Schools and parents want a first robot that a child can program in a lesson and still have running at the end of term. We sell online and need a small two-tier robot car, driven and steered by a micro:bit card. It should follow a line, notice what is ahead, obey an infrared remote and show coloured lights. Most returns come from parcel knocks, rough hands and wrongly plugged batteries. The battery lead must therefore fit only its own socket.

The card is 51.6 mm wide, 42 mm high and 1.6 mm thick, with edge contacts at 1.27 mm pitch. Schools supply two protected 18650 cells, 18.4 mm across and 65 to 70 mm long, and change them without tools. The top takes toy-brick pins of 4.8 mm on an 8 mm grid. The car is used indoors, on tables and printed mats.

We are a circuit-board maker that also packs classroom kits. We can tool only small mouldings, up to 100 mm long. After soldering and riveting, assembly must need only hand tools.

| Need | Target or limit |
|---|---|
| Volume | 10,000 a year |
| Room, with card | 135 × 135 × 135 mm |
| Mass, with cells | 400 g at most |
| Turn on the spot | within a 180 mm circle |
| Top speed, level | at least 0.35 m/s |
| Carried bricks | 100 g |
| Ground | 4° ramp, 1.5 mm mat edge |
| Line to follow | black, 15 mm wide |
| Obstacle seen ahead | up to 1 m |
| Supply | 7.4 V, 12 W at most |
| Running time at 12 W | at least 60 min |
| Hand press, centred on the brick area | 100 N |
| Knock on the nose | 50 N |
| Push on a card button | 10 N |
| Wheel twisted by hand | 0.068 N m |

---

**What the lesson asks of the wheels**

I plan for a 350 g car with 100 g of bricks, so 4.4 N. On a 4° ramp, with 5% rolling drag, it needs 4.4 × (0.07 + 0.05) = 0.53 N. On a 21.5 mm wheel radius that is 0.0057 N m per motor. A 1.5 mm mat edge is harder. With all the weight on the wheels, each needs 2.2 N × 21.5 mm × 0.37 = 0.017 N m for a moment.

A 50:1 N20 gearmotor on a 5 V rail gives 0.012 N m running, 0.039 N m stalled and 200 rpm free. A 43 mm wheel then runs at 0.45 m/s free, or about 0.42 m/s with the rolling drag. The 5 V rail keeps that speed as the cells run down.

**Turning inside 180 mm**

Two driven wheels steer by their difference in speed, and a ball carries the tail. Four wheels would have to scrub sideways. At the longest wheelbase the room allows, 92 mm, the scrub is about 0.7 × 4.4 × 46 = 142 N mm. If two of these motors drove all four wheels, each would need about 0.036 N m, almost its stall.

The decks are 120 mm discs with the axle 19.5 mm ahead of centre. The tail sweeps a radius of about 80 mm, so the circle is 161 mm. A square deck of the same width would sweep hypot(60, 79.5) = 99.6 mm, a 199 mm circle, and fail. Centring the axle gains little, because the wheels would push the battery holder back until its corners swept about 77 mm.

**Three points on the floor**

Two alike casters sit 51.5 mm from the centre, nose and tail. If both touched the floor, a bump could lift the tyres. They are therefore set 2 mm high, and the car leans back 1.6° onto the rear ball. The front ball rides 2.9 mm clear and catches the nose at an edge or a hard stop. The cells help: 92 g sits 47 mm behind the axle.

Each 11 mm steel ball runs on four 3 mm balls in an acetal cup under an acetal lid. The rear cup's underside comes within 1.7 mm of the floor, which sets the limit for mats.

**Motors inside the wheels**

The motors lie tail to tail on the lower deck, and each gearbox reaches into its hollow hub. The tyre's middle is then 3 mm beyond the gearbox face. A wheel wholly outside would put it about 10 mm out and triple the bending on a 3 mm shaft in plain bushes.

An ABS clamp with two M2 screws holds each motor. Ribs in its nose trap the gearbox's back plate, so the motor can't slide when the wheel is pushed on or pulled. The ABS hub grips the D shaft on two crush ribs. A natural-rubber tyre is stretched over it.

**Cells that come out without tools**

The cells lie across the tail. Side by side between the motors they would need 38 mm, and the motor tails leave less than 30 mm. The ABS tray is 20.5 mm high, and a cell lifted over its wall needs 20.5 + 18.4 = 38.9 mm. The decks therefore stand 40 mm apart. The front cell leaves by way of the rear bay, which keeps it clear of the screw heads above.

Conical springs of 0.9 N/mm take up the difference in cell length, pressing with 3.9 N on a 65 mm cell and 8.4 N on a 70 mm one.

**Decks from the board panel**

A 120 mm deck is beyond our moulds, but we already rout glass-epoxy laminate. Both decks and the ultrasonic carrier are 1.6 mm FR4 without copper. The carrier stands between the decks on tabs and needs no screws of its own.

Pillars are turned from 5 mm hexagon brass: 40 mm between the decks, 12 mm under the driver board and 14 mm above it. The last clears the card socket's 13 mm back wall. The top plate is 3 mm acrylic, laser-cut, because its outline and brick holes need no tool.

At 10,000 cars a year the hubs, clamps, casters and tray are worth moulding. Their taller walls get draft, and the tray needs a slide at each end for its contact openings. The brass battery contacts are stamped.

**Leads and their plugs**

The battery has the only plug of 2.5 mm pitch; all others are 2.0 mm, so its holes don't match the pins of any other socket. The free bus socket has 5 V and ground where the ultrasonic socket has them, since their plugs match. Leads from below rise through openings in the upper deck and run under or around the driver board to the sockets at its edges.

Bought parts include the gearmotors, an ultrasonic module, three TCRT5000 line sensors 11 mm apart, the infrared receiver, headlights, switch, balls and connectors.

**Putting it together**

The line sensor, casters, motors, wheels and holder go on the lower deck first, then the long pillars and the ultrasonic unit. The driver board is built up with its pillars and screwed to the upper deck, which goes on as one unit. Leads, top plate, card and cells follow. Four screws free the upper deck for service, once its leads are unplugged.

**Where a hand's press goes**

The lean puts a press on the middle of the brick area 18 mm behind the axle. Of 100 N, the rear ball takes 100 × 18 / 71 = 25 N and each wheel 37 N; the car's own weight makes that about 27 N and 39 N. Across the plate's row of brick holes the stress is 50 × 16 / (36 × 3² / 6) = 15 MPa, and about twice that at a hole's edge, against acrylic's some 70 MPa. The upper deck carries the load out to the long pillars with 29 × 31 + 21 × 19 = 1,300 N mm, or about 31 MPa across its middle.

The lower deck is weakest beside the cross slot at the axle, where 29 mm of width is left. The front pillars bring 42 N at 25.5 mm, so 1,070 / (29 × 1.6² / 6) = 87 MPa, well inside FR4's strength of some 300 MPa. Each wheel also tries to lift its gearbox out of the clamp with about 39 × 27 / 15.4 = 68 N. That is the joint I trust least.

**Check against the brief**

- **Volume:** met; every made part suits 10,000 cars a year, and no moulding exceeds 100 mm: the longest, the tray, is 78 mm. After soldering and riveting, assembly needs only hand tools.
- **Room:** met, about 121 × 120 × 120 mm as it stands, within 135 mm each way.
- **Mass:** 350 g by estimate against 400 g, to be weighed.
- **Turning circle:** met, 161 mm of 180 mm.
- **Speed:** met, about 0.42 m/s against 0.35 m/s.
- **Mat edge:** to be tested. The rear cup clears it by 0.2 mm, but the small rear ball meets it at a steep 43°, so grip and torque are both tight.
- **Bricks and ramp:** met on torque and clearance. The ramp limit is about 5°. Pin fit in the 4.8 mm holes is to be tested.
- **Line:** to be tested. The outer sensors sit 3.5 mm beyond a 15 mm line's edges.
- **Obstacle at 1 m:** to be tested in a classroom.
- **Cells and battery plug:** met for the cells' size, their change without tools and the plug. Keeping the cells from a child's fingers is missed, as told below.
- **Power:** met. The 5 V rail feeds everything: 5 × (0.6 + 0.3 + 0.8 + 0.015) = 8.6 W with both motors stalled, or 9.5 W of 12 W at the cells at 90% efficiency. That leaves the buzzer and bus socket 0.3 A of the rail's 2 A; with that drawn too, the cells give about 11 W.
- **Running time:** met with 2,200 mAh cells, 7.4 × 2.2 / 12 = 1.36 h, or 81 min against 60; the car itself draws less.
- **Top press:** plate and both decks hold. For the motor clamps and gearboxes, the stress under the 68 N lift has to be worked out before release, then tested.
- **Nose knock:** to be tested. The carrier may see about 120 MPa beside a can. A flat wall meets the lower deck first, but a table leg can hit a sensor can.
- **Card button:** 10 × 13.1 / 14 = 9 MPa in the card where its ring holes weaken it, just above the socket; the socket's hold is to be tested.
- **Wheel twist:** the hub's flat sees about 20 MPa, half of what ABS bears. The twist exceeds the motor's stall torque, so the gear teeth are to be tested.
- **Card, remote and lights:** met for the card, whose 51.6 mm edge enters a 51.8 mm slot, and for the lights, two RGB headlights. The remote's reach, also from behind, is to be tested.
- **Parcel and school term:** not shown. The carton has yet to be designed and drop-tested with a car inside, and cars must run a term's hours.

Two weaknesses stay open. The gearboxes are open to dust and need a sleeve. The wheels are held only by their press fit, which slackens as ABS creeps; their pull-off force must be measured after ageing, and a clamping ring added if they loosen. I accept one trade-off: with its USB lead in, the card keeps running when the switch is off.

The cells lie within a child's reach, and that I don't accept: the need is missed. Before release the tray must get a cover over the cells and its finger gaps, with a catch that opens by hand but only with two movements at once. Two things have to be worked out. The cover needs a way out, with about 16 mm between the cells and the screw heads above, and with leads rising close in front of the tray. The catch must hold through a knock and still yield to a teacher's hand. The model still lacks this cover and its catch.

design.py (build123d, millimetres) builds the pieces and their assembly, and ends with product, the parts list, where each made piece names the folder of its shop programs. Its other words: bodies: what moves as one, the first standing still; joins: how the copies of a body hold; joints: a tree, each at 0 in the pose drawn; holds_by: the pair that keeps a setting, or hand, or load; stops: copies that meet at the end of a range; rolls: how it runs on the floor; cables: drawn only; order: each copy with the way it comes from, and how far; show: about six seconds of the product at work; along: threaded on before the wire is fixed; yearly: how many are made in a year; spec: the ratings, loads, sizes and flows of such a product; drives: what moves each axis. Part 1 of 2:

FILE: design.py
"""Two-deck micro:bit turtle car. The nose points to -y, the car's left is +x, the decks are centred on the z axis.

Sizes and places are those of the level car; REST leans it back about its axle onto the rear ball, as it stands on the floor.
"""

from math import asin, atan, cos, degrees, hypot, radians, sin, sqrt, tan

from build123d import *


# Wheels
AXLE_Y = -19.5
WHEEL_D, WHEEL_W, TRACK = 43, 19, 84
TYRE_BORE, TYRE_WALL, TYRE_SHOULDER, TYRE_CROWN = 28, 2.8, 2.5, 0.8
GROOVES, GROOVE_W, GROOVE_DEPTH, GROOVE_WAVE, GROOVE_PERIOD = 20, 2, 1, 1.1, 16
TYRE_STRETCH = 0.4  # a side, over the hub's flange and ribs
HUB_W = WHEEL_W - 2 * TYRE_WALL
HUB_R = WHEEL_D / 2 - TYRE_WALL + TYRE_STRETCH
HUB_WALL, HUB_BARREL_D, HUB_RIB = 1.6, 27.6, 1.2
HUB_TEETH, HUB_NOTCH_W, HUB_NOTCH_DEPTH, HUB_RIB_R = 12, 3.2, 3.5, 10.5  # encoder teeth on the inner side
TYRE_EDGE_R = 0.5  # on the beads and in the hollow's corners
HUB_BOSS_D = 6.2
HUB_CENTRE_D, HUB_DISH_D, HUB_DISH = 7, 23, 0.3  # the face is dished between its centre and its rim
HUB_SLIT_W, HUB_SLIT_R = 0.6, 7
HUB_PRESS = 0.01  # on the motor shaft, between the ribs
CRUSH, CRUSH_RIB_D, CRUSH_L, CRUSH_ANGLE = 0.15, 0.3, 2, 45  # two short ribs in the bore, crushed by the shaft, press its flat home
HUB_PLAY = 0.04  # up to the ribs the bore only guides the shaft, so that the wheel goes on by hand
DRAFT = 0.6
HUB_DRAFT = 1
SHUT_DRAFT = 3  # on edges where the halves of a mould shut on each other
LEAD_IN = 0.3

# N20 gearmotor, 50:1
MOTOR_W, MOTOR_H, GEARBOX_L, CAN_L, END_CAP_L = 12, 10, 9, 15, 1.2
SHAFT_D, SHAFT_FLAT, SHAFT_L, SHAFT_SHOULDER = 3, 2.5, 9.3, 0.9  # the shoulder is where the flat ends
BUSH_D, BUSH_L, TAIL_BOSS_D, TAIL_BOSS_L = 3.9, 0.6, 5, 1.2
TERMINAL_PITCH, TERMINAL_W, TERMINAL_T, TERMINAL_L = 7, 1.5, 0.3, 2
FACE_HOLES, GEAR_PLATE, MIDDLE_PLATE_Z = 9, 0.8, -5.8
GEAR_POSTS, GEAR_POST_D = [(-4.1, 3.2), (4.1, -3.2)], 2.4
GEAR_PINS, GEAR_PIN_D = [(2.6, 1.7), (-2.6, -1.7)], 0.8
GEAR_MODULE, SPINDLE_D = 0.13, 0.9
POST_SCREW_D, CAP_NOTCH_W, CAP_NOTCH_DEPTH = 2.4, 2, 0.8

# Decks and pillars
LAMINATE = 1.6
DECK_D = 120
LONG_PILLAR_L, BOARD_PILLAR_L, TOP_PILLAR_L = 40, 12, 14
PILLAR_AF, PILLAR_CHAMFER = 5, 0.3
M3, M3_PITCH, M3_CORE, M3_CLEAR, M2_CLEAR = 3, 0.5, 2.5, 3.2, 2.2
TAP_DEPTH, TAP_DRILL_DEPTH, BOARD_TAP_DEPTH = 6.5, 8.5, 5.5
STUD_L, STUD_RELIEF_D, STUD_RELIEF_W = 6, 2.3, 1
AXLE_Z = WHEEL_D / 2
LOWER_TOP = AXLE_Z - MOTOR_H / 2
LOWER_Z = LOWER_TOP - LAMINATE
UPPER_Z = LOWER_TOP + LONG_PILLAR_L
UPPER_TOP = UPPER_Z + LAMINATE
BOARD_Z = UPPER_TOP + BOARD_PILLAR_L
BOARD_TOP = BOARD_Z + LAMINATE
PLATE_Z = BOARD_TOP + TOP_PILLAR_L
SIDES = (1, -1)  # left, right
LONG_PILLARS = [(s * x, y) for x, y in ((35, -45), (47, 27)) for s in SIDES]
BOARD_PILLARS = [(s * 16, y) for y in (-27.5, 20.5) for s in SIDES]
WAIST, BAY_FRONT, BAY_REAR, BAY_R, TIP_R = 60, -42, 4, 4, 2
# y, width, depth: two cross slots, which clear the line sensor's clips and solder joints, and the cable window
LOWER_WINDOWS = [(-38, 31, 7), (-18, 31, 7), (5.5, 31, 15)]
WINDOW_R = 2
SIDE_SLOT_X, SIDE_SLOT_Y, SLOT_L, SLOT_W = 48, 10, 18, 7
REAR_SLOT_Y = 48
OPENING_Y, OPENING_W, OPENING_DEPTH = -15, 26, 12

# Motor clamps
CLAMP_X, CLAMP_L, CLAMP_WALL, CLAMP_HOLES = 24, 12, 1.4, 18.5
CLAMP_EAR_D, CLAMP_EAR_H, CLAMP_NUT_Z, CLAMP_NUT_AF = 7.4, 4, 2.2, 4.2
CLAMP_PLAY, CLAMP_R, CLAMP_ROOT_R = 0.1, 1.2, 0.7
# The roof is a spring: as the screws close the gap under the feet, its pad presses the can down with 19 N, at 13 MPa in the ABS
CLAMP_GAP, CLAMP_ROOF, CLAMP_RELIEF, CLAMP_PAD_W, CLAMP_PAD_L = 0.1, 1.2, 0.3, 1, 8
# Two ribs take the gearbox's back plate between them: the stop bears a push on the wheel, the key a pull
CLAMP_STOP_L, CLAMP_STOP_R, CLAMP_KEY_L, CLAMP_KEY, CLAMP_KEY_R = 1.2, 3, 1.4, 0.5, 0.5
CLAMP_NOSE = GEAR_PLATE + CLAMP_PLAY + CLAMP_KEY_L
CLAMP_TOE = 0.5  # the open ends lean out toward the feet, so roof and key keep their length
CLAMP_SCREWS = [(s * CLAMP_X, AXLE_Y + e * CLAMP_HOLES / 2) for s in SIDES for e in (-1, 1)]
GEARBOX_X = CLAMP_X + CLAMP_L / 2 + GEARBOX_L
HUB_BOSS_L = (TRACK + HUB_W) / 2 - GEARBOX_X - SHAFT_SHOULDER  # pressed home, the boss stops on the shaft's shoulder, clear of the bush

# Ball casters
CASTER_Y, CASTER_HOLES = 51.5, 16  # one at the nose, and its twin at the tail
CUP_D, CUP_H, CUP_R, CUP_EAR_D, CUP_EAR_H, CUP_EAR_BLEND, CUP_PILOT = 16, 9.8, 1.2, 5.4, 6.3, 1, 1.3
CUP_WINDOWS, CUP_WINDOW_W, CUP_WINDOW_H, CUP_WINDOW_ANGLE = 4, 2.4, 4.3, 45  # the width holds at the level of the small balls
LID_T, LID_PLAY, LID_PAD_L = 1.2, 0.25, 2
# Leaning on the rear ball, the car carries the front one 2.9 high, so the tyres still bear at a 2 mm mat or a 5 degree ramp
BALL_D, BALL_PLAY, BALL_LIFT = 11, 0.15, 2
BALL_Z = BALL_LIFT + BALL_D / 2
BALL_BEHIND, BALL_BELOW = CASTER_Y - AXLE_Y, AXLE_Z - BALL_Z  # the rear ball, from the axle
LEAN = degrees(asin((BALL_BELOW + BALL_LIFT) / hypot(BALL_BEHIND, BALL_BELOW)) - atan(BALL_BELOW / BALL_BEHIND))  # 1.6
CUP_TOP = LOWER_Z - LID_T
CUP_BORE = 11.5
BEARER_D, BEARER_ANGLE, BEARER_PLAY = 3, 36, 0.04  # the ball runs on four small ones, which show in the windows
BEARER_R, BEARER_RISE = (((BALL_D + BEARER_D) / 2 + BEARER_PLAY) * part(radians(BEARER_ANGLE)) for part in (cos, sin))
BEARER_SLOT_W = BEARER_D + BALL_PLAY
CASTER_SCREW_CLEAR = 2
CASTER_SCREWS = [(s * CASTER_HOLES / 2, e * CASTER_Y) for e in (-1, 1) for s in SIDES]

# Holder for two 18650 cells
HOLDER_Y = 27.5
HOLDER_HOLES = 18
TRAY_L, TRAY_W, TRAY_H, TRAY_R, TRAY_CROWN = 78, 41.5, 20.5, 4, 3
TRAY_END, TRAY_SIDE, TRAY_FLOOR = 2, 1.5, 1.6
TRAY_PARTING = TRAY_H - TRAY_CROWN
TRAY_GAP_L, TRAY_GAP_SLOPE, TRAY_FRONT_GAP_Z, TRAY_REAR_GAP_Z = 34, 3, 12, 4  # the rear gap lets a finger under the cell
TRAY_RIB_T, TRAY_RIB_Z = 1.2, 6  # the rib runs from end to end, and parts the two solder tags
TRAY_PAD_D, TRAY_PAD_Z, SADDLE_PITCH, SADDLE_Z = 9, 2.2, 40, 3.4  # the saddles keep the cells off the screws' heads
ROOT_R = 0.5  # at the roots of the hub's and the tray's walls
TRAY_PANEL_W, TRAY_PANEL_H, TRAY_PANEL_R, TRAY_PANEL = 32, 17, 1.5, 0.3
TRAY_RECESS_D, TRAY_RECESS, TRAY_SLIT_W, TRAY_SLIT_H, TRAY_SLIT_Z, TRAY_WIRE_D = 8, 0.7, 1.2, 7, 10, 1.8
CELL_D, CELL_L, CELL_PITCH = 18.4, 69, 19.6  # a protected 18650; the bay takes cells from 65 to 70 long
CELL_Z = SADDLE_Z + CELL_D / 2
CELL_HOP, CELL_LIFT = 15.5, TRAY_H - SADDLE_Z + 0.5  # a cell's lift over the dividers and the other bay's spring, and over the wall
# Each cell snaps under two lips on its side wall, and a divider backs it opposite each
LIP_X, LIP_L, LIP_CATCH, LIP_Z, LIP_LAND, LIP_LEAD, DIVIDER_L = 25, 5, 0.5, 16, 0.5, 3, 10
CONTACT_T, CONTACT_W, RAMP_W, RAMP_H = 0.25, 8, 6, 2.2  # a ramp leads a cell's button onto the plus contact
TRAY_LEAD, TRAY_LEAD_H = 0.8, 1.5  # on the end walls' inner edges
TAG_L, TAG_TAIL_W, TAG_HOLE, TAG_ANGLE = 11, 3.4, 1.2, 52  # the solder joints lie low between the cells, outside their radius
EYELET_D, EYELET_BORE, EYELET_HEAD_D, EYELET_HEAD_T, EYELET_EDGE, EYELET_CLEAR = 3, 2.2, 5.8, 0.6, 0.1, 3.1
# Conical contact spring, whose coils nest down to 1.4: 3.9 N on a cell of 65, 8.4 N on one of 70. The riveting punch passes its tip
SPRING_BASE_D, SPRING_TIP_D, SPRING_WIRE, SPRING_COILS, SPRING_FREE, SPRING_RATE = 12.4, 6.6, 0.7, 3, 12.5, 0.9
CONTACT_X = TRAY_L / 2 - TRAY_END + (CELL_Z - TRAY_FLOOR) * tan(radians(DRAFT))
RECESS_X = TRAY_L / 2 - TRAY_RECESS + 0.1
EYELET_GRIP = RECESS_X - CONTACT_X + CONTACT_T
CELL_PLUS_X = CONTACT_X - CONTACT_T - EYELET_HEAD_T
SPRING_L = CONTACT_X - CONTACT_T + CELL_PLUS_X - CELL_L
TAG_TIP_Y, TAG_TIP_Z = CELL_PITCH / 2 - TAG_L * cos(radians(TAG_ANGLE)), CELL_Z - TAG_L * sin(radians(TAG_ANGLE))
HOLDER_SCREWS = [(0, HOLDER_Y + e * HOLDER_HOLES / 2) for e in (-1, 1)]
SUNK_HEAD_D, SUNK_HEAD_H = 6.72, 1.86  # ISO 10642 M3

# Ultrasonic module and its carrier
CARRIER_Y, CARRIER_W, CARRIER_R = -47.4, 52, 4
TAB_W, TAB_L, TAB_PLAY, ROUTER_R = 10, 1.3, 0.2, 0.5
SONAR_Z = LOWER_TOP + LONG_PILLAR_L / 2
SONAR_W, SONAR_H, SONAR_CAN_D, SONAR_CAN_L, SONAR_PITCH = 46, 21, 16, 13, 26
SONAR_MOUTH_D, SONAR_MOUTH_DEPTH, SONAR_MESH_DEPTH = 13, 4, 2.5
SONAR_HOLES, SONAR_HOLE_D = [(s * 20.5, e * 8.3) for s in SIDES for e in (-1, 1)], 2.7
CRYSTAL_Y, CRYSTAL_W, CRYSTAL_H, CRYSTAL_L = 7.5, 10.5, 4, 3.5
CARRIER_EYE_D, CARRIER_MIDDLE_W, CARRIER_MIDDLE_H = 16.6, 18, 26

# JST PH sockets and plugs, side entry
PH_PITCH, PH_MOUTH, PH_DEPTH, PH_H, PH_SIDE, PH_PIN = 2, 4.4, 6, 5.5, 2.95, 0.5
PLUG_SIDE, PLUG_H, PLUG_L, PLUG_IN, PLUG_KEY_W = 1.4, 4.1, 6.85, 4.8, 1.6
PH_INSET = PH_MOUTH + 0.8  # from the board's edge, which its pads must clear
PLUG_GRIP = 0.04
PLUG_Z = PH_H / 2
PLUG_BACK = PH_MOUTH + PLUG_L - PLUG_IN

XH_PITCH, XH_W, XH_H, XH_MOUTH, XH_DEPTH, XH_LEG_W, XH_LEG_L, XH_PIN, XH_HOLE = 2.5, 7.4, 6.1, 7.6, 7, 1.2, 4.5, 0.64, 1
XH_PLUG_W, XH_PLUG_H, XH_PLUG_L, XH_PLUG_IN, XH_KEY_W = 5.7, 4.1, 7.5, 5.7, 3.5
XH_PINS = [(s * XH_PITCH / 2, 0) for s in SIDES]
XH_PLUG_BACK = XH_MOUTH + XH_PLUG_L - XH_PLUG_IN

# Driver board
BOARD_W, BOARD_FRONT, BOARD_REAR, BOARD_R = 61, -47.5, 34, 2
EDGE_X, EDGE_Y = BOARD_W / 2 - PH_INSET, BOARD_REAR - PH_INSET
BOARD_SOCKETS = {  # poles, x, y, turn; at turn 0 the mouth faces -y
    "sonar": (4, -EDGE_X, -21.5, -90), "bus": (4, -EDGE_X, -7.5, -90), "spare right": (3, -EDGE_X, 7.5, -90),
    "line": (5, EDGE_X, -20, 90), "remote": (3, EDGE_X, -6.5, 90), "spare left": (3, EDGE_X, 5, 90),
    "left motor": (2, 24, EDGE_Y, 180), "right motor": (2, -24, EDGE_Y, 180)}
BATTERY_SOCKET = (2, -5, BOARD_REAR - XH_MOUTH, 180)
LAMP_X, LAMP_Y, LAMP_D, LAMP_L, LAMP_RIM_D, LAMP_RIM_L = 25.5, -40.5, 10, 13.5, 11, 2
LAMP_LEAD, LAMP_LEAD_PITCH, LAMP_LEAD_BACK = 0.5, 1.8, 1.3
LAMP_PINS = [((k - 1.5) * LAMP_LEAD_PITCH, LAMP_LEAD_BACK) for k in range(4)]
PIXEL_Y, PIXEL_PITCH = -43, 10.5
SWITCH_AT, SWITCH_L, SWITCH_W, SWITCH_H = (26, 17.5), 12.7, 6.6, 6.4
KNOB_W, KNOB_H, KNOB_TRAVEL, KNOB_DEPTH = 3.9, 5.4, 2.2, 2
SWITCH_PINS, SWITCH_PIN_D, SWITCH_HOLE = [(0, k * 4.7) for k in (-1, 0, 1)], 1.2, 1.5
PIN_HOLE, PIN_TAIL = 0.8, 0.8

# micro:bit V2 card and its 40-way edge socket
CARD_Y, CARD_W, CARD_H, CARD_T, CARD_R = -34.2, 51.6, 42, 1.6, 3
SLOT_BODY_L, SLOT_BODY_W, SLOT_BODY_H, SLOT_BACK_H, CARD_SEAT = 56.6, 6.6, 10.6, 13, 5.3
CONTACT_PITCH, CONTACT_ROWS, CONTACT_PIN = 1.27, 2.54, 0.4
SLOT_PINS = [((k - 19.5) * CONTACT_PITCH, (k % 2 - 0.5) * CONTACT_ROWS) for k in range(40)]
CARD_Z = BOARD_TOP + CARD_SEAT
RING_XS, RING_Z, RING_D, RING_BORE = (-21.6, -11.4, 0, 11.4, 21.6), 7, 5.6, 4
DISPLAY_Z, DISPLAY_PITCH = 19.8, 4
BUTTON_X, BUTTON_Z, BUTTON_W, BUTTON_H, BUTTON_CAP_D = 20, 20.8, 6.2, 3.2, 3.5
BUTTON_STAKES, BUTTON_STAKE_D, BUTTON_COVER = 4.4, 1, 0.3
# The solder joints of the buttons' legs and of the USB socket's pegs
CARD_JOINTS = [*[(s * BUTTON_X + u * 2.25, BUTTON_Z + v * 4) for s in SIDES for u in SIDES for v in SIDES],
               *[(s * x, y) for x, y in ((3.6, 40), (2.5, 37.2)) for s in SIDES]]
MICROPHONE_AT, MICROPHONE_D = (8, 28.5), 0.8
USB_AT, CARD_BATTERY_AT = (0, CARD_H + 0.7), (-20.5, CARD_H - 0.7)
# x, y, size, height, turn: speaker, processor, interface chip and reset button on the back
CARD_CHIPS = [(0, 23, 9, 3, 45), (13, 26, 7, 1, 0), (-14, 27, 5, 1, 0), (-9, 37.5, 5, 3, 0)]

# Top plate
PLATE_T, PLATE_W, PLATE_NOSE_W, PLATE_FRONT, PLATE_SHOULDER, PLATE_REAR, PLATE_R = 3, 60, 39, -32, -16, 27, 2
PLATE_NOTCH_X, PLATE_NOTCH_FRONT, PLATE_NOTCH_REAR = 21, 9, 22
BRICK_PITCH, BRICK_HOLE, BRICK_Y, BRICK_HOLES = 8, 4.8, -3.5, (5, 2)  # toy brick grid

# Line sensor, under the lower deck
LINE_Y, LINE_W, LINE_L, LINE_R = -22.5, 34, 40, 2
LINE_HOLES = [(s * 10, -3) for s in SIDES]
LINE_PITCH = 11
LINE_EYE_Y, LINE_TRIMMER_Y = (y - LINE_Y for y, _, _ in LOWER_WINDOWS[:2])
LINE_CHANNELS = [k * LINE_PITCH for k in (-1, 0, 1)]
LINE_SOCKET = (5, 0, LINE_L / 2 - PH_INSET, 180)
LINE_SCREWS = [(x, LINE_Y + y) for x, y in LINE_HOLES]
EYE_L, EYE_W, EYE_H, EYE_LENS_D, EYE_CORNER = 10.2, 5.8, 7, 3, 1.65  # TCRT5000; the bevelled end holds the emitting diode
EYE_PINS = [(-2.75, 1.27), (-2.75, -1.27), (2.75, -1.27), (2.75, 1.27)]  # collector, emitter, cathode, anode
EYE_CLIPS, EYE_CLIP_W, EYE_CLIP_L, EYE_CLIP_HOLE = [(0, s * 1.9) for s in SIDES], 1.5, 3, 2.5
EYE_PEG, EYE_PEG_D, EYE_HOLE = (-4.65, -2.45), 0.8, 1
TRIMMER_W, TRIMMER_H, TRIMMER_ROTOR_D = 6.8, 4.8, 3  # type 3362
TRIMMER_PINS = [(-2.54, -1.27), (0, 1.27), (2.54, -1.27)]

# Remote receiver, on the upper deck
REMOTE_AT, REMOTE_W, REMOTE_L, REMOTE_R = (37.5, -19), 14, 26, 1
REMOTE_HOLE_Y, RECEIVER_Y = -1.2, -10
RECEIVER_W, RECEIVER_T, RECEIVER_H, RECEIVER_LEGS = 6.4, 3.4, 7, 2.5
RECEIVER_PINS = [(k * 2.54, 0) for k in (-1, 0, 1)]
RECEIVER_SLOT = (8, 2.5)  # in the deck, for the receiver's solder joints
REMOTE_SOCKET = (3, 0, REMOTE_L / 2 - PH_INSET, 180)
REMOTE_SCREW = (REMOTE_AT[0], REMOTE_AT[1] + REMOTE_HOLE_Y)

# Motor tail board
TAIL_T, TAIL_W, TAIL_FRONT, TAIL_REAR, TAIL_BOSS_HOLE = 1, 9.2, -6, 17, 5.3
TERMINAL_SLOT = (0.6, 1.8)
TAIL_SOCKET = (2, TAIL_REAR - PH_INSET, 0, 90)

WIRE_D, WIRE_PITCH = 1.3, 1.45  # 24 AWG
ON_BASE = (Align.CENTER, Align.CENTER, Align.MIN)
UNDER_BASE = (Align.CENTER, Align.CENTER, Align.MAX)


def slope(height, draft=DRAFT):
    """How far a moulded wall leans over this height."""
    return height * tan(radians(draft))


# ---------------------------------------------------------------- decks and plates

def tab_slot():
    """The slot for a tab of the ultrasonic carrier; its round ends stand clear of the tab's corners."""
    width = LAMINATE + 2 * TAB_PLAY
    with BuildSketch(mode=Mode.PRIVATE) as slot:
        with Locations((0, CARRIER_Y)):
            SlotCenterToCenter(TAB_W - 2 * ROUTER_R + 0.4, width)
    return slot.sketch


def make_lower_deck():
    with BuildPart() as deck:
        with BuildSketch() as plan:
            Circle(DECK_D / 2)
            with Locations(*[(s * (WAIST + DECK_D) / 2, (BAY_FRONT + BAY_REAR) / 2) for s in SIDES]):
                RectangleRounded(DECK_D, BAY_REAR - BAY_FRONT, BAY_R, mode=Mode.SUBTRACT)
            fillet([v for v in plan.vertices() if abs(v.X) > WAIST / 2 + BAY_R + 1], TIP_R)
            for y, width, depth in LOWER_WINDOWS:
                with Locations((0, y)):
                    RectangleRounded(width, depth, WINDOW_R, mode=Mode.SUBTRACT)
            add(tab_slot(), mode=Mode.SUBTRACT)
        extrude(amount=LAMINATE)
        with Locations(*LONG_PILLARS, *LINE_SCREWS, *HOLDER_SCREWS):
            Hole(M3_CLEAR / 2)
        with Locations(*CLAMP_SCREWS):
            Hole(M2_CLEAR / 2)
        with Locations(*CASTER_SCREWS):
            Hole(CASTER_SCREW_CLEAR / 2)
    return deck.part


def make_upper_deck():
    with BuildPart() as deck:
        with BuildSketch():
            Circle(DECK_D / 2)
            with Locations(*[(s * SIDE_SLOT_X, SIDE_SLOT_Y) for s in SIDES]):
                SlotOverall(SLOT_L, SLOT_W, rotation=90, mode=Mode.SUBTRACT)
            with Locations((0, REAR_SLOT_Y)):
                SlotOverall(SLOT_L, SLOT_W, mode=Mode.SUBTRACT)
            with Locations((0, OPENING_Y)):
                RectangleRounded(OPENING_W, OPENING_DEPTH, WINDOW_R, mode=Mode.SUBTRACT)
            with Locations(REMOTE_AT), Locations((0, RECEIVER_Y)):
                SlotOverall(*RECEIVER_SLOT, mode=Mode.SUBTRACT)
            add(tab_slot(), mode=Mode.SUBTRACT)
        extrude(amount=LAMINATE)
        with Locations(*LONG_PILLARS, *BOARD_PILLARS, REMOTE_SCREW):
            Hole(M3_CLEAR / 2)
    return deck.part


def make_sonar_carrier():
    height, tab = LONG_PILLAR_L, TAB_W - 2 * ROUTER_R
    with BuildPart() as carrier:
        with BuildSketch():
            RectangleRounded(CARRIER_W, height, CARRIER_R)
            RectangleRounded(tab, height + 2 * TAB_L, ROUTER_R)
            # Router reliefs at the tabs' roots let the shoulders seat on the decks
            with GridLocations(tab + 4 * ROUTER_R, height, 2, 2):
                Circle(2 * ROUTER_R, mode=Mode.SUBTRACT)
            with GridLocations(SONAR_PITCH, 0, 2, 1):
                Circle(CARRIER_EYE_D / 2, mode=Mode.SUBTRACT)
            SlotOverall(CARRIER_MIDDLE_H, CARRIER_MIDDLE_W, rotation=90, mode=Mode.SUBTRACT)
        extrude(amount=LAMINATE)
        with Locations(*SONAR_HOLES):
            Hole(SONAR_HOLE_D / 2)
    return carrier.part


def make_top_plate():
    half, nose = PLATE_W / 2, PLATE_NOSE_W / 2
    with BuildPart() as plate:
        with BuildSketch() as plan:
            Polygon((-nose, PLATE_FRONT), (nose, PLATE_FRONT), (half, PLATE_SHOULDER), (half, PLATE_NOTCH_FRONT),
                    (PLATE_NOTCH_X, PLATE_NOTCH_FRONT), (PLATE_NOTCH_X, PLATE_NOTCH_REAR), (half, PLATE_NOTCH_REAR),
                    (half, PLATE_REAR), (-half, PLATE_REAR), (-half, PLATE_SHOULDER), align=None)
            fillet(plan.vertices(), PLATE_R)
        extrude(amount=PLATE_T)
        with Locations(*BOARD_PILLARS):
            Hole(M3_CLEAR / 2)
        with Locations((0, BRICK_Y)), GridLocations(BRICK_PITCH, 2 * BRICK_PITCH, *BRICK_HOLES):
            Hole(BRICK_HOLE / 2)
    return plate.part


# ---------------------------------------------------------------- pillars

def hexagon(length):
    """Hexagon bar from z = 0, with its corners turned off at both ends."""
    inner, outer = PILLAR_AF / 2 - 0.1, PILLAR_AF / 2 + 0.5
    rise = (outer - inner) * tan(radians(30))
    with BuildPart(mode=Mode.PRIVATE) as bar:
        with BuildSketch():
            RegularPolygon(PILLAR_AF / 2, 6, major_radius=False)
        extrude(amount=length)
        with BuildSketch(Plane.XZ):
            Polygon((0, 0), (inner, 0), (outer, rise), (outer, length - rise), (inner, length), (0, length), align=None)
        revolve(axis=Axis.Z, mode=Mode.INTERSECT)
    return bar.part


def tapped_hole(thread=TAP_DEPTH, drilled=TAP_DRILL_DEPTH):
    """A countersunk M3 hole down from z = 0, ending in the drill's point."""
    point = M3_CORE / 2 / tan(radians(59))
    with BuildPart(mode=Mode.PRIVATE) as hole:
        with BuildSketch(Plane.XZ):
            Polygon((0, 0), (0, -drilled - point), (M3_CORE / 2, -drilled), (M3_CORE / 2, -thread), (M3 / 2, -thread),
                    (M3 / 2, -0.15), (M3 / 2 + 0.15, 0), align=None)
        revolve(axis=Axis.Z)
    return hole.part


def make_long_pillar():
    with BuildPart() as pillar:
        add(hexagon(LONG_PILLAR_L))
        with Locations(Pos(Z=LONG_PILLAR_L), Rot(X=180)):
            add(tapped_hole(), mode=Mode.SUBTRACT)
    return pillar.part


def make_board_pillar():
    with BuildPart() as pillar:
        add(hexagon(BOARD_PILLAR_L))
        with Locations(Pos(Z=BOARD_PILLAR_L), Rot(X=180)):
            add(tapped_hole(BOARD_TAP_DEPTH, BOARD_PILLAR_L), mode=Mode.SUBTRACT)
    return pillar.part


def make_top_pillar():
    with BuildPart() as pillar:
        add(hexagon(TOP_PILLAR_L))
        with BuildSketch(Plane.XZ):
            Polygon((0, 0), (0, -STUD_L), (M3 / 2 - PILLAR_CHAMFER, -STUD_L), (M3 / 2, PILLAR_CHAMFER - STUD_L),
                    (M3 / 2, -STUD_RELIEF_W), (STUD_RELIEF_D / 2, -STUD_RELIEF_W), (STUD_RELIEF_D / 2, 0), align=None)
        revolve(axis=Axis.Z)
        with Locations((0, 0, TOP_PILLAR_L)):
            add(tapped_hole(), mode=Mode.SUBTRACT)
    return pillar.part


# ---------------------------------------------------------------- wheel

def d_section(diameter, across):
    """The section of the N20 shaft, with its flat toward +y."""
    with BuildSketch(mode=Mode.PRIVATE) as section:
        Circle(diameter / 2)
        with Locations((0, across - diameter / 2)):
            Rectangle(diameter, diameter, align=(Align.CENTER, Align.MIN), mode=Mode.SUBTRACT)
    return section.sketch


def make_hub():
    """The outer face lies at z = 0."""
    depth, outer, inner = HUB_W - HUB_WALL, HUB_BARREL_D / 2, HUB_BARREL_D / 2 - HUB_WALL - 0.2
    back = Plane.XY.offset(-HUB_WALL)
    # The lead-in spares the flat's end, which stops on the shaft's shoulder
    with BuildPart(mode=Mode.PRIVATE) as lead_in:
        with Locations((0, 0, -HUB_BOSS_L)):
            Cone(SHAFT_D / 2 + 0.4, SHAFT_D / 2 - 0.6, 1, align=ON_BASE)
        split(bisect_by=Plane.XZ.offset(SHAFT_D / 2 - SHAFT_FLAT + LEAD_IN))
    with BuildPart() as hub:
        with BuildSketch(Plane.XZ) as section:
            Polygon((0, 0), (0, -HUB_BOSS_L), (HUB_BOSS_D / 2, -HUB_BOSS_L), (HUB_BOSS_D / 2 + slope(HUB_BOSS_L - HUB_WALL, HUB_DRAFT), -HUB_WALL),
                    (inner, -HUB_WALL), (inner + slope(depth, HUB_DRAFT), -HUB_W), (outer - slope(depth, HUB_DRAFT), -HUB_W), (outer, -HUB_WALL),
                    (HUB_R, -HUB_WALL), (HUB_R - slope(HUB_WALL), 0), (HUB_DISH_D / 2 + HUB_DISH, 0), (HUB_DISH_D / 2, -HUB_DISH),
                    (HUB_CENTRE_D / 2 + HUB_DISH, -HUB_DISH), (HUB_CENTRE_D / 2, 0), align=None)
            fillet([v for v in section.vertices() if abs(v.Y + HUB_WALL) < 0.01 and v.X < HUB_R - 1], ROOT_R)
        revolve(axis=Axis.Z)
        with BuildSketch(back):
            with PolarLocations((HUB_RIB_R + HUB_R - 0.05) / 2, HUB_TEETH):
                Rectangle(HUB_R - 0.05 - HUB_RIB_R, HUB_RIB)
        extrude(amount=-depth, taper=DRAFT)
        with BuildSketch(Plane.XY.offset(-HUB_W)):
            with PolarLocations((inner + outer) / 2, HUB_TEETH, start_angle=180 / HUB_TEETH):
                Rectangle(2 * HUB_WALL, HUB_NOTCH_W)
        extrude(amount=HUB_NOTCH_DEPTH, taper=2, mode=Mode.SUBTRACT)
        # N20 D shaft, 3 x 2.5, pressed in on crush ribs, with a lead-in
        extrude(d_section(SHAFT_D - HUB_PRESS, SHAFT_FLAT - HUB_PRESS), amount=-HUB_BOSS_L, mode=Mode.SUBTRACT)
        # The flat runs through the guide without a step, and carries the torque over its whole length
        with BuildSketch(back.offset(-CRUSH_L)):
            add(d_section(SHAFT_D + HUB_PLAY, SHAFT_FLAT + (HUB_PLAY - HUB_PRESS) / 2))
        extrude(amount=-HUB_BOSS_L, mode=Mode.SUBTRACT)
        with Locations(back), PolarLocations((SHAFT_D + CRUSH_RIB_D) / 2 - CRUSH, 2, -90 - CRUSH_ANGLE, 2 * CRUSH_ANGLE, endpoint=True):
            Cylinder(CRUSH_RIB_D / 2, CRUSH_L, align=UNDER_BASE)
            with Locations((0, 0, -CRUSH_L)):
                Cone(HUB_PLAY, CRUSH_RIB_D / 2, LEAD_IN, align=UNDER_BASE)
        add(lead_in.part, mode=Mode.SUBTRACT)
        with BuildSketch():
            Rectangle(HUB_SLIT_W, HUB_SLIT_R, align=(Align.CENTER, Align.MAX))
        extrude(amount=-HUB_WALL, mode=Mode.SUBTRACT)
    return hub.part


def tyre_section(inset, spread=0):
    """Half the tyre's outline from the axis out, its tread lowered by inset and its sides moved out by spread."""
    top, half = WHEEL_D / 2 - inset, WHEEL_W / 2 + spread
    with BuildSketch(Plane.XZ, mode=Mode.PRIVATE) as section:
        with BuildLine():
            crown = ThreePointArc((top - TYRE_CROWN, -half), (top, 0), (top - TYRE_CROWN, half))
            Polyline(crown @ 1, (0, half), (0, -half), crown @ 0)
        make_face()
        fillet(section.vertices().group_by(Axis.X)[-1], TYRE_SHOULDER)
    return section.sketch


def make_tyre():
    reach = WHEEL_W / 2 + 0.5
    wave = [(GROOVE_WAVE * sin(radians(360 * z / GROOVE_PERIOD)), z) for z in (reach * k / 5 for k in range(-5, 6))]
    with BuildPart(mode=Mode.PRIVATE) as groove:
        with BuildSketch(Plane.YZ.offset(WHEEL_D / 2 - 2 * TYRE_WALL)):
            with BuildLine():
                near = Spline(*[(y - GROOVE_W / 2, z) for y, z in wave])
                far = Spline(*[(y + GROOVE_W / 2, z) for y, z in wave])
                Line(near @ 0, far @ 0)
                Line(near @ 1, far @ 1)
            make_face()
        extrude(amount=3 * TYRE_WALL, dir=(1, 0, 0))
        revolve(tyre_section(GROOVE_DEPTH, 0.2), axis=Axis.Z, mode=Mode.SUBTRACT)
    with BuildPart() as tyre:
        revolve(tyre_section(0), axis=Axis.Z)
        with BuildSketch(Plane.XZ):
            Rectangle(WHEEL_D / 2 - TYRE_WALL, HUB_W, align=(Align.MIN, Align.CENTER))
            Rectangle(TYRE_BORE / 2, WHEEL_W, align=(Align.MIN, Align.CENTER))
        revolve(axis=Axis.Z, mode=Mode.SUBTRACT)
        fillet([e for e in tyre.edges().filter_by(GeomType.CIRCLE) if min(abs(e.radius - r) for r in (TYRE_BORE / 2, WHEEL_D / 2 - TYRE_WALL)) < 0.01], TYRE_EDGE_R)
        with PolarLocations(0, GROOVES, start_angle=180 / GROOVES):
            add(groove.part, mode=Mode.SUBTRACT)
    return tyre.part


# ---------------------------------------------------------------- motor clamp and caster

def clamp_channel(start, end, half, height, radius):
    """A stretch of the room for the motor, open downward."""
    with BuildPart(mode=Mode.PRIVATE) as channel:
        with BuildSketch(Plane.YZ.offset(start)) as section:
            Polygon((-half, 0), (half, 0), (half - slope(height), height), (slope(height) - half, height), align=None)
            fillet(section.vertices().group_by(Axis.Y)[-1], radius)
        extrude(amount=end - start)
    return channel.part


def clamp_block():
    """The clamp before its channel is taken out; its nose points to the wheel, along +x."""
    height = MOTOR_H + CLAMP_RELIEF + CLAMP_ROOF
    length, width = CLAMP_L + CLAMP_NOSE + 2 * CLAMP_TOE, MOTOR_W + 2 * CLAMP_WALL + 0.3
    with BuildPart(mode=Mode.PRIVATE) as block:
        with BuildSketch(Plane.YZ.offset(-CLAMP_L / 2 - CLAMP_TOE)):
            Trapezoid(width, height, 90 - DRAFT, align=(Align.CENTER, Align.MIN))
        extrude(amount=length)
        with BuildSketch(Plane.XZ):
            with Locations((CLAMP_NOSE / 2, 0)):
                Trapezoid(length, height, 90 - SHUT_DRAFT, align=(Align.CENTER, Align.MIN))
        extrude(amount=width, both=True, mode=Mode.INTERSECT)
        fillet(block.edges().filter_by(Axis.X).group_by(Axis.Z)[-1], CLAMP_R)
        with BuildSketch():
            SlotCenterToCenter(CLAMP_HOLES, CLAMP_EAR_D, rotation=90)
        extrude(amount=CLAMP_EAR_H, taper=DRAFT)
        with BuildSketch(Plane.XY.offset(CLAMP_NUT_Z)):
            with GridLocations(0, CLAMP_HOLES, 1, 2):
                RegularPolygon(CLAMP_NUT_AF / 2, 6, major_radius=False)  # ISO 4032 M2
        extrude(amount=height, taper=-DRAFT, mode=Mode.SUBTRACT)
        with GridLocations(0, CLAMP_HOLES, 1, 2):
            Hole(M2_CLEAR / 2)
    return block.part


def make_motor_clamp():
    # N20 gearmotor, 12 x 10
    half, roof = MOTOR_W / 2 + 1.5 * CLAMP_PLAY, MOTOR_H + CLAMP_RELIEF
    plate, key = CLAMP_L / 2 - CLAMP_PLAY, CLAMP_L / 2 + GEAR_PLATE + CLAMP_PLAY
    with BuildPart() as clamp:
        add(clamp_block())
        add(clamp_channel(-CLAMP_L, plate - CLAMP_STOP_L, half, roof, CLAMP_ROOT_R), mode=Mode.SUBTRACT)
        add(clamp_channel(plate - CLAMP_STOP_L, plate, half, roof, CLAMP_STOP_R), mode=Mode.SUBTRACT)
        add(clamp_channel(plate, key, half, MOTOR_H + CLAMP_PLAY, CLAMP_KEY_R), mode=Mode.SUBTRACT)
        add(clamp_channel(key, CLAMP_L, MOTOR_W / 2 - CLAMP_KEY, MOTOR_H - CLAMP_KEY, CLAMP_KEY_R), mode=Mode.SUBTRACT)
        with BuildSketch(Plane.XY.offset(roof)):
            with Locations((-CLAMP_NOSE / 2, 0)):
                SlotOverall(CLAMP_PAD_L, CLAMP_PAD_W)
        extrude(amount=-CLAMP_RELIEF - CLAMP_GAP)
    return clamp.part


def caster_outline():
    """The plan of cup and lid, with the two ears blended in."""
    with BuildSketch(mode=Mode.PRIVATE) as plan:
        Circle(CUP_D / 2)
        SlotCenterToCenter(CASTER_HOLES, CUP_EAR_D)
        fillet([v for v in plan.vertices() if abs(v.Y) > 1 and abs(v.X) < CASTER_HOLES / 2 - 0.1], CUP_EAR_BLEND / 2)
    return plan.sketch


def cup_block():
    """The caster cup's outside, hanging from z = 0."""
    waist = CUP_D / 2 - slope(2 * CUP_EAR_H)
    with BuildPart(mode=Mode.PRIVATE) as block:
        with Locations((0, 0, -CUP_EAR_H)):
            Cone(waist - slope(2 * (CUP_H - CUP_EAR_H)), waist, CUP_H - CUP_EAR_H, align=UNDER_BASE)
        fillet(block.edges().group_by(Axis.Z)[0], CUP_R)
        extrude(caster_outline(), amount=-CUP_EAR_H, taper=DRAFT)
    return block.part


def cup_windows():
    """The four side windows, drawn on past the wall; they widen toward the rim."""
    mouth = CUP_WINDOW_W + 2 * slope(CUP_TOP - BALL_Z - BEARER_RISE, SHUT_DRAFT)
    with BuildPart(mode=Mode.PRIVATE) as windows:
        with BuildSketch():
            with PolarLocations(CUP_D / 2, CUP_WINDOWS, start_angle=CUP_WINDOW_ANGLE):
                Rectangle(CUP_D - CUP_BORE, mouth)
        extrude(amount=-CUP_WINDOW_H, taper=SHUT_DRAFT)
    return windows.part


def make_caster_cup():
    centre, seat = BALL_Z - CUP_TOP, BALL_D / 2 + BALL_PLAY
    jambs = BEARER_R + sqrt(BEARER_D ** 2 - CUP_WINDOW_W ** 2) / 2 + 2 * BEARER_PLAY
    with BuildPart() as cup:
        add(cup_block())
        # The bore closes under the ball's equator into the lip that keeps it
        with BuildSketch(Plane.XZ):
            with BuildLine():
                lip = CenterArc((0, centre), seat, 0, -90)
                Polyline(lip @ 1, (0, 0), (CUP_BORE / 2, 0), lip @ 0)
            make_face()
        revolve(axis=Axis.Z, mode=Mode.SUBTRACT)
        # Each small ball lies in a slot, against the jambs of a window that is narrower than itself
        with BuildSketch():
            with PolarLocations(jambs, CUP_WINDOWS, start_angle=CUP_WINDOW_ANGLE):
                Rectangle(BEARER_D, BEARER_SLOT_W, align=(Align.MAX, Align.CENTER))
        extrude(amount=-CUP_WINDOW_H, taper=DRAFT, mode=Mode.SUBTRACT)
        add(cup_windows(), mode=Mode.SUBTRACT)
        with GridLocations(CASTER_HOLES, 0, 2, 1):
            Hole(CUP_PILOT / 2, CUP_EAR_H)
    return cup.part


def make_caster_lid():
    # Lies between cup and deck; its pads key into the cup's slots and bear on the small balls
    pad = CUP_TOP - BALL_Z - BEARER_RISE - BEARER_D / 2 - BEARER_PLAY
    with BuildPart() as lid:
        extrude(caster_outline(), amount=LID_T)
        with BuildSketch():
            with PolarLocations(BEARER_R - LID_PLAY, CUP_WINDOWS, start_angle=CUP_WINDOW_ANGLE):
                RectangleRounded(LID_PAD_L, BEARER_SLOT_W - LID_PLAY, LEAD_IN)
        extrude(amount=-pad, taper=10)
        with GridLocations(CASTER_HOLES, 0, 2, 1):
            Hole(CASTER_SCREW_CLEAR / 2)
    return lid.part


# ---------------------------------------------------------------- battery holder

def tray_block():
    """The tray's outside, up to its widest line."""
    with BuildPart(mode=Mode.PRIVATE) as block:
        with BuildSketch():
            RectangleRounded(TRAY_L, TRAY_W, TRAY_R)
        extrude(amount=TRAY_PARTING, taper=-DRAFT)
    return block.part


def tray_crown():
    """The rest of the outside, whose long sides curve in over the cells."""
    lean = slope(TRAY_PARTING)
    foot, top, radius = TRAY_W / 2 + lean, TRAY_W / 2 + lean - TRAY_CROWN + 0.4, TRAY_CROWN + 0.2
    with BuildPart(mode=Mode.PRIVATE) as crown:
        with BuildSketch(Plane.XY.offset(TRAY_PARTING)):
            RectangleRounded(TRAY_L + 2 * lean, 2 * foot, TRAY_R + lean)
        extrude(amount=TRAY_CROWN, taper=DRAFT)
        with BuildSketch(Plane.YZ):
            with BuildLine():
                front = RadiusArc((-foot, TRAY_PARTING), (-top, TRAY_H), radius)
                rear = RadiusArc((top, TRAY_H), (foot, TRAY_PARTING), radius)
                Line(front @ 1, rear @ 0)
                Line(front @ 0, rear @ 1)
            make_face()
        extrude(amount=TRAY_L, both=True, mode=Mode.INTERSECT)
    return crown.part


def tray_end_openings(reach=1):
    """The sunk panel, the eyelet holes with their recesses, the slit and the wire holes of the end wall at +x."""
    inside, outside = TRAY_L / 2 - TRAY_END - 0.2, TRAY_L / 2 + reach
    panel = TRAY_L / 2 - TRAY_PANEL + 0.1
    with BuildPart(mode=Mode.PRIVATE) as openings:
        with BuildSketch(Plane.YZ.offset(panel)):
            with Locations((0, TRAY_H / 2)):
                RectangleRounded(TRAY_PANEL_W, TRAY_PANEL_H, TRAY_PANEL_R)
        extrude(amount=outside - panel)
        with BuildSketch(Plane.YZ.offset(RECESS_X)):
            with Locations(*[(e * CELL_PITCH / 2, CELL_Z) for e in (-1, 1)]):
                Circle(TRAY_RECESS_D / 2)
        extrude(amount=outside - RECESS_X)
        with BuildSketch(Plane.YZ.offset(inside)):
            with Locations(*[(e * CELL_PITCH / 2, CELL_Z) for e in (-1, 1)]):
                Circle(EYELET_CLEAR / 2)
            with Locations(*[(e * TAG_TIP_Y, TAG_TIP_Z) for e in (-1, 1)]):
                Circle(TRAY_WIRE_D / 2)
            with Locations((0, TRAY_SLIT_Z)):
                Rectangle(TRAY_SLIT_W, TRAY_SLIT_H)
        extrude(amount=outside - inside)
    return openings.part


def tray_lips():
    """The four lips, and the windows under them, through which the mould forms their undersides."""
    tip, wall = (CELL_PITCH + CELL_D) / 2 - LIP_CATCH, TRAY_W / 2 - TRAY_SIDE + slope(LIP_Z - TRAY_FLOOR)
    root, shut = wall + LIP_LAND / 2, slope(LIP_Z, SHUT_DRAFT)
    with BuildPart(mode=Mode.PRIVATE) as lips:
        for x in (-LIP_X, LIP_X):
            with BuildSketch(Plane.YZ.offset(x)):
                Polygon((tip, LIP_Z), (root, LIP_Z - root + tip), (root, LIP_Z + LIP_LAND + LIP_LEAD), (tip, LIP_Z + LIP_LAND), align=None)
            extrude(amount=LIP_L / 2, both=True)
        mirror(about=Plane.XZ)
    with BuildPart(mode=Mode.PRIVATE) as windows:
        for x in (-LIP_X, LIP_X):
            for z, spread, outer in ((0, shut, wall + slope(LIP_Z)), (LIP_Z, 0, wall)):
                with BuildSketch(Plane.XY.offset(z)):
                    with Locations((x, outer)):
                        Rectangle(LIP_L + 2 * spread, outer - tip + LIP_LAND + spread, align=(Align.CENTER, Align.MAX))
            loft(ruled=True)
        mirror(about=Plane.XZ)
    return lips.part, windows.part


def tray_gaps():
    """The finger gaps in the long walls, drawn on past them."""
    gap, top = TRAY_GAP_L / 2, TRAY_H + 1
    with BuildPart(mode=Mode.PRIVATE) as gaps:
        for z, way in ((TRAY_FRONT_GAP_Z, 1), (TRAY_REAR_GAP_Z, -1)):
            with BuildSketch(Plane.XZ):
                Polygon((-gap, z), (gap, z), (gap + TRAY_GAP_SLOPE, top), (-gap - TRAY_GAP_SLOPE, top), align=None)
            extrude(amount=way * TRAY_W)
    return gaps.part


def make_battery_tray():
    end = TRAY_L / 2 - TRAY_END
    ramp = CELL_Z + CONTACT_W / 2 + 0.1
    lips, windows = tray_lips()
    with BuildPart(mode=Mode.PRIVATE) as leads:
        with BuildSketch(Plane.XZ):
            Polygon((end, TRAY_H - TRAY_LEAD_H), (end + TRAY_LEAD, TRAY_H), (end, TRAY_H), align=None)
        extrude(amount=TRAY_PANEL_W / 2, both=True)
    with BuildPart(mode=Mode.PRIVATE) as ramps:
        with BuildSketch(Plane.XZ.offset(CELL_PITCH / 2)):
            Polygon((end + slope(ramp - TRAY_FLOOR) - CONTACT_T, ramp), (end + LEAD_IN, ramp), (end + LEAD_IN, ramp + RAMP_H),
                    (end + slope(ramp + RAMP_H - TRAY_FLOOR), ramp + RAMP_H), align=None)
        extrude(amount=RAMP_W / 2, both=True)
    with BuildPart() as tray:
        add(tray_block())
        add(tray_crown())
        with BuildSketch(Plane.XY.offset(TRAY_FLOOR)):
            RectangleRounded(2 * end, TRAY_W - 2 * TRAY_SIDE, TRAY_R - TRAY_SIDE)
        extrude(amount=TRAY_H, taper=-DRAFT, mode=Mode.SUBTRACT)
        fillet(tray.faces().filter_by(Plane.XY).sort_by(Axis.Z)[1].edges(), ROOT_R)
        add(tray_gaps(), mode=Mode.SUBTRACT)
        with BuildSketch(Plane.XY.offset(TRAY_FLOOR)):
            Rectangle(TRAY_L - TRAY_END, TRAY_RIB_T)
        extrude(amount=TRAY_RIB_Z - TRAY_FLOOR, taper=DRAFT)
        with BuildSketch(Plane.XY.offset(TRAY_FLOOR)):
            with GridLocations(2 * LIP_X, 0, 2, 1):
                Rectangle(DIVIDER_L, TRAY_RIB_T)
        extrude(amount=LIP_Z + LIP_LAND - TRAY_FLOOR, taper=DRAFT)
        with BuildSketch(Plane.XY.offset(TRAY_FLOOR)):
            with GridLocations(SADDLE_PITCH, CELL_PITCH, 2, 2):
                Rectangle(TRAY_RIB_T, CELL_D / 2)
        extrude(amount=SADDLE_Z - TRAY_FLOOR, taper=DRAFT)
        with Locations((0, 0, TRAY_FLOOR)), GridLocations(0, HOLDER_HOLES, 1, 2):
            Cone(TRAY_PAD_D / 2 + 1, TRAY_PAD_D / 2, TRAY_PAD_Z - TRAY_FLOOR, align=ON_BASE)
        add(windows, mode=Mode.SUBTRACT)
        add(lips)
        with PolarLocations(0, 2):
            add(leads.part, mode=Mode.SUBTRACT)
            add(ramps.part)
            add(tray_end_openings(), mode=Mode.SUBTRACT)
        with Locations((0, 0, TRAY_PAD_Z)), GridLocations(0, HOLDER_HOLES, 1, 2):
            CounterSinkHole(M3_CLEAR / 2, SUNK_HEAD_D / 2, TRAY_PAD_Z, 90)
    return tray.part


def make_cell_link():
    # Joins the two cells in series
    with BuildPart() as link:
        with BuildSketch():
            SlotCenterToCenter(CELL_PITCH, CONTACT_W)
        extrude(amount=CONTACT_T)
        with GridLocations(CELL_PITCH, 0, 2, 1):
            Hole(EYELET_CLEAR / 2)
    return link.part


def make_solder_tag():
    with BuildPart() as tag:
        with BuildSketch() as plan:
            Circle(CONTACT_W / 2)
            with Locations((TAG_L / 2, 0)):
                SlotCenterToCenter(TAG_L, TAG_TAIL_W)
            fillet([v for v in plan.vertices() if 1 < v.X < TAG_L - 1 and abs(v.Y) > 1], 1)
        extrude(amount=CONTACT_T)
        Hole(EYELET_CLEAR / 2)
        with Locations((TAG_L, 0)):
            Hole(TAG_HOLE / 2)
    return tag.part


def make_cell_spring():
    """As fitted, on z = 0: the eye that lies under an eyelet's rolled rim, its run-out to the largest coil, the cone, and a flat half turn at the tip."""
    wire, quarters = SPRING_WIRE / 2, 4 * SPRING_COILS + 2
    eye, base, tip = EYELET_CLEAR / 2 + wire, SPRING_BASE_D / 2 - wire, SPRING_TIP_D / 2 - wire
    with BuildPart() as spring:
        with BuildLine() as path:
            arc = loop = CenterArc((0, 0, wire), eye, -90, 270)
            for k in range(quarters + 1):
                r, rise = base + (tip - base) * k / quarters, min(k / 4 / SPRING_COILS, 1) * (SPRING_L - SPRING_WIRE)
                arc = TangentArc(arc @ 1, (r * cos(radians(90 * k)), r * sin(radians(90 * k)), wire + rise), tangent=arc % 1)
        with BuildSketch(Plane(loop @ 0, z_dir=loop % 0)):
            Circle(wire)
        sweep(path=path.wire())
    return spring.part


def make_eyelet(grip):
    """As set, its domed head on z = 0 and its rolled rim under the grip."""
    head, bore, rolled = EYELET_HEAD_D / 2, EYELET_BORE / 2, EYELET_D / 2 + 0.8
    with BuildPart() as eyelet:
        with BuildSketch(Plane.XZ) as section:
            with BuildLine():
                dome = TangentArc((bore, EYELET_HEAD_T), (head, EYELET_EDGE), tangent=(1, 0))
                Polyline(dome @ 1, (head, 0), (EYELET_D / 2, 0), (EYELET_D / 2, -grip), (rolled, -grip), (rolled, -grip - EYELET_HEAD_T),
                         (bore, -grip - EYELET_HEAD_T), dome @ 0)
            make_face()
            fillet(section.vertices().group_by(Axis.Y)[0], LEAD_IN)
        revolve(axis=Axis.Z)
    return eyelet.part


def make_cell():
    with BuildPart() as cell:
        Cylinder(CELL_D / 2, CELL_L - 1.2, align=ON_BASE)
        chamfer(cell.edges().filter_by(GeomType.CIRCLE), 0.45)
        Cylinder(3.3, CELL_L, align=ON_BASE)
        fillet(cell.edges().group_by(Axis.Z)[-1], 0.5)
    return cell.part


# ---------------------------------------------------------------- circuit boards, bare

def make_driver_board():
    with BuildPart() as board:
        with BuildSketch():
            with Locations((0, (BOARD_FRONT + BOARD_REAR) / 2)):
                RectangleRounded(BOARD_W, BOARD_REAR - BOARD_FRONT, BOARD_R)
        extrude(amount=LAMINATE)
        with Locations(*BOARD_PILLARS):
            Hole(M3_CLEAR / 2)
        with Locations((0, CARD_Y)), Locations(*SLOT_PINS):
            Hole(PIN_HOLE / 2)
        with Locations(*[(s * LAMP_X, LAMP_Y) for s in SIDES]), Locations(*LAMP_PINS):
            Hole(PIN_HOLE / 2)
        with Locations(SWITCH_AT), Locations(*SWITCH_PINS):
            Hole(SWITCH_HOLE / 2)
        with Locations(BATTERY_SOCKET[1:3]), Locations(*XH_PINS):
            Hole(XH_HOLE / 2)
    return board.part

def make_line_board():
    with BuildPart() as board:
        with BuildSketch():
            RectangleRounded(LINE_W, LINE_L, LINE_R)
        extrude(amount=LAMINATE)
        with Locations(*LINE_HOLES):
            Hole(M3_CLEAR / 2)
        # TCRT5000: four leads, a peg and two clips
        with Locations(*[(x, LINE_EYE_Y) for x in LINE_CHANNELS]):
            with Locations(*EYE_PINS, EYE_PEG):
                Hole(EYE_HOLE / 2)
            with Locations(*EYE_CLIPS):
                Hole(EYE_CLIP_HOLE / 2)
        with Locations(*[(x, LINE_TRIMMER_Y) for x in LINE_CHANNELS]), Locations(*TRIMMER_PINS):
            Hole(PIN_HOLE / 2)
    return board.part


def make_remote_board():
    with BuildPart() as board:
        with BuildSketch():
            RectangleRounded(REMOTE_W, REMOTE_L, REMOTE_R)
        extrude(amount=LAMINATE)
        with Locations((0, REMOTE_HOLE_Y)):
            Hole(M3_CLEAR / 2)
        with Locations((0, RECEIVER_Y)), Locations(*RECEIVER_PINS):
            Hole(PIN_HOLE / 2)
    return board.part


def make_tail_board():
    with BuildPart() as board:
        with BuildSketch() as plan:
            with Locations(((TAIL_FRONT + TAIL_REAR) / 2, 0)):
                Rectangle(TAIL_REAR - TAIL_FRONT, TAIL_W)
            fillet(plan.vertices().group_by(Axis.X)[0], 4)
            fillet(plan.vertices().group_by(Axis.X)[-1], ROUTER_R)
            with GridLocations(TERMINAL_PITCH, 0, 2, 1):
                SlotOverall(TERMINAL_SLOT[1], TERMINAL_SLOT[0], rotation=90, mode=Mode.SUBTRACT)
        extrude(amount=TAIL_T)
        Hole(TAIL_BOSS_HOLE / 2)
    return board.part


# ---------------------------------------------------------------- bought: gearmotor, shaft along +z from the gearbox's face

def motor_section():
    with BuildSketch(mode=Mode.PRIVATE) as section:
        Circle(MOTOR_W / 2)
        Rectangle(MOTOR_W + 1, MOTOR_H, mode=Mode.INTERSECT)
    return section.sketch


def spur(teeth, tip=1):
    # A fine spur gear with straight flanks
    radii = [GEAR_MODULE * (teeth / 2 + rise) for rise in (-1.2, tip, tip)]
    turns = [(radians(360 * (k + part) / teeth), r) for k in range(teeth) for part, r in zip((0, 0.38, 0.62), radii)]
    with BuildSketch(mode=Mode.PRIVATE) as gear:
        Polygon(*[(r * cos(a), r * sin(a)) for a, r in turns], align=None)
    return gear.sketch


def make_motor_can():
    with BuildPart() as can:
        with BuildSketch(Plane.XY.offset(-GEARBOX_L)):
            add(motor_section())
        extrude(amount=END_CAP_L - CAN_L)
        # Dimples that hold the magnets
        with Locations((0, 0, -GEARBOX_L - 6.5)), GridLocations(4, MOTOR_H, 2, 2):
            Box(0.6, 0.5, 5, mode=Mode.SUBTRACT)
    return can.part


def make_motor_end_cap():
    tail = Plane.XY.offset(-GEARBOX_L - CAN_L)
    with BuildPart() as cap:
        with BuildSketch(tail):
            add(motor_section())
        extrude(amount=END_CAP_L)
        with Locations(tail):
            # Notches for the can's crimps
            with GridLocations(MOTOR_W, 0, 2, 1):
                Box(2 * CAP_NOTCH_DEPTH, CAP_NOTCH_W, END_CAP_L / 2, align=ON_BASE, mode=Mode.SUBTRACT)
            Cylinder(TAIL_BOSS_D / 2, TAIL_BOSS_L, align=UNDER_BASE)
            with GridLocations(TERMINAL_PITCH, 0, 2, 1):
                Box(TERMINAL_T, TERMINAL_W, TERMINAL_L, align=UNDER_BASE)
    return cap.part


def make_gearbox_frame():
    with BuildPart() as frame:
        for top in (0, MIDDLE_PLATE_Z + GEAR_PLATE, GEAR_PLATE - GEARBOX_L):
            with BuildSketch(Plane.XY.offset(top)):
                RectangleRounded(MOTOR_W, MOTOR_H, 0.6)
            extrude(amount=-GEAR_PLATE)
        with Locations(*GEAR_POSTS):
            Cylinder(GEAR_POST_D / 2, GEARBOX_L, align=UNDER_BASE)
        Cylinder(BUSH_D / 2, BUSH_L, align=ON_BASE)
        with Locations((0, 0, BUSH_L)):
            Hole(SHAFT_D / 2 + 0.02, BUSH_L + GEAR_PLATE)
        with Locations((0, 0, MIDDLE_PLATE_Z + GEAR_PLATE)):
            Hole(SPINDLE_D / 2 + 0.02, GEAR_PLATE)
            with Locations(GEAR_PINS[0]):
                Hole(1.1, GEAR_PLATE)
        with GridLocations(FACE_HOLES, 0, 2, 1):
            Hole(0.8, GEAR_PLATE)  # M1.6, unused
        # The sunk cross heads of the screws in the posts
        with BuildSketch():
            with Locations(*GEAR_POSTS):
                Circle(POST_SCREW_D / 2 + 0.1)
                Circle(POST_SCREW_D / 2, mode=Mode.SUBTRACT)
                Rectangle(1.5, 0.4)
                Rectangle(0.4, 1.5)
        extrude(amount=-GEAR_PLATE / 2, mode=Mode.SUBTRACT)
    return frame.part


def make_gear_train():
    # Motor pinion and three clusters, 15:32, 14:33, 13:35 and 10:38 to the output gear; drawn at rest
    first, second, middle = *GEAR_PINS, (0, 0)
    wheels = [(middle, 15, GEAR_PLATE - GEARBOX_L, 1.6), (first, 32, -7.6, 0.8), (first, 14, -6.8, 2.7), (middle, 33, -4.9, 0.7),
              (middle, 13, -4.2, 1.3), (second, 35, -3.7, 0.7), (second, 10, -3, 2.1)]  # axis, teeth, z, width
    with BuildPart() as train:
        for at, teeth, z, width in wheels:
            with BuildSketch(Plane.XY.offset(z)):
                with Locations(at):
                    add(spur(teeth, -0.2 if teeth == 10 else 1))
            extrude(amount=width)
        for at, length in ((first, GEARBOX_L - 2 * GEAR_PLATE), (second, -MIDDLE_PLATE_Z - 2 * GEAR_PLATE)):
            with Locations((*at, -GEAR_PLATE)):
                Cylinder(GEAR_PIN_D / 2, length, align=UNDER_BASE)
        Cylinder(SPINDLE_D / 2 + 0.02, -MIDDLE_PLATE_Z, align=UNDER_BASE, mode=Mode.SUBTRACT)
    return train.part


def make_motor_shaft():
    with BuildPart() as shaft:
        with BuildSketch(Plane.XY.offset(SHAFT_SHOULDER)):
            add(d_section(SHAFT_D, SHAFT_FLAT))
        extrude(amount=SHAFT_L - SHAFT_SHOULDER)
        chamfer(shaft.edges().group_by(Axis.Z)[-1], 0.2)
        with Locations((0, 0, SHAFT_SHOULDER)):
            Cylinder(SHAFT_D / 2, SHAFT_SHOULDER + 2.2, align=UNDER_BASE)
        with BuildSketch(Plane.XY.offset(-GEAR_PLATE - 0.05)):
            add(spur(38, -0.2))
        extrude(amount=-1.4)
        Cylinder(SPINDLE_D / 2, -MIDDLE_PLATE_Z, align=UNDER_BASE)
    return shaft.part


# ---------------------------------------------------------------- bought: electrical parts, standing on their board at z = 0

def pins(points, size, length):
    """Square leads down from z = 0."""
    with BuildPart(mode=Mode.PRIVATE) as leads:
        with Locations(*points):
            Box(size, size, length, align=UNDER_BASE)
    return leads.part


def plug_section(poles, grip=0):
    """The nose of a JST PH plug, with its key on top."""
    with BuildSketch(Plane.XZ.offset(PH_MOUTH), mode=Mode.PRIVATE) as section:
        with Locations((0, PLUG_Z)):
            Rectangle((poles - 1) * PH_PITCH + 2 * PLUG_SIDE + grip, PLUG_H + grip)
            Rectangle((poles - 2) * PH_PITCH + PLUG_KEY_W, PH_H / 2, align=(Align.CENTER, Align.MIN))
    return section.sketch


def make_socket(poles):
    with BuildPart() as socket:
        with Locations((0, PH_DEPTH / 2 - PH_MOUTH)):
            Box((poles - 1) * PH_PITCH + 2 * PH_SIDE, PH_DEPTH, PH_H, align=ON_BASE)
        extrude(plug_section(poles), amount=PLUG_IN, dir=(0, 1, 0), mode=Mode.SUBTRACT)
        with GridLocations(PH_PITCH, 0, poles, 1):
            with Locations((0, -1.2, PLUG_Z)):
                Box(PH_PIN, 3.6, PH_PIN)
            with Locations((0, PH_DEPTH - PH_MOUTH + 1, 0)):
                Box(PH_PIN, 2.4, 0.3, align=ON_BASE)
    return socket.part
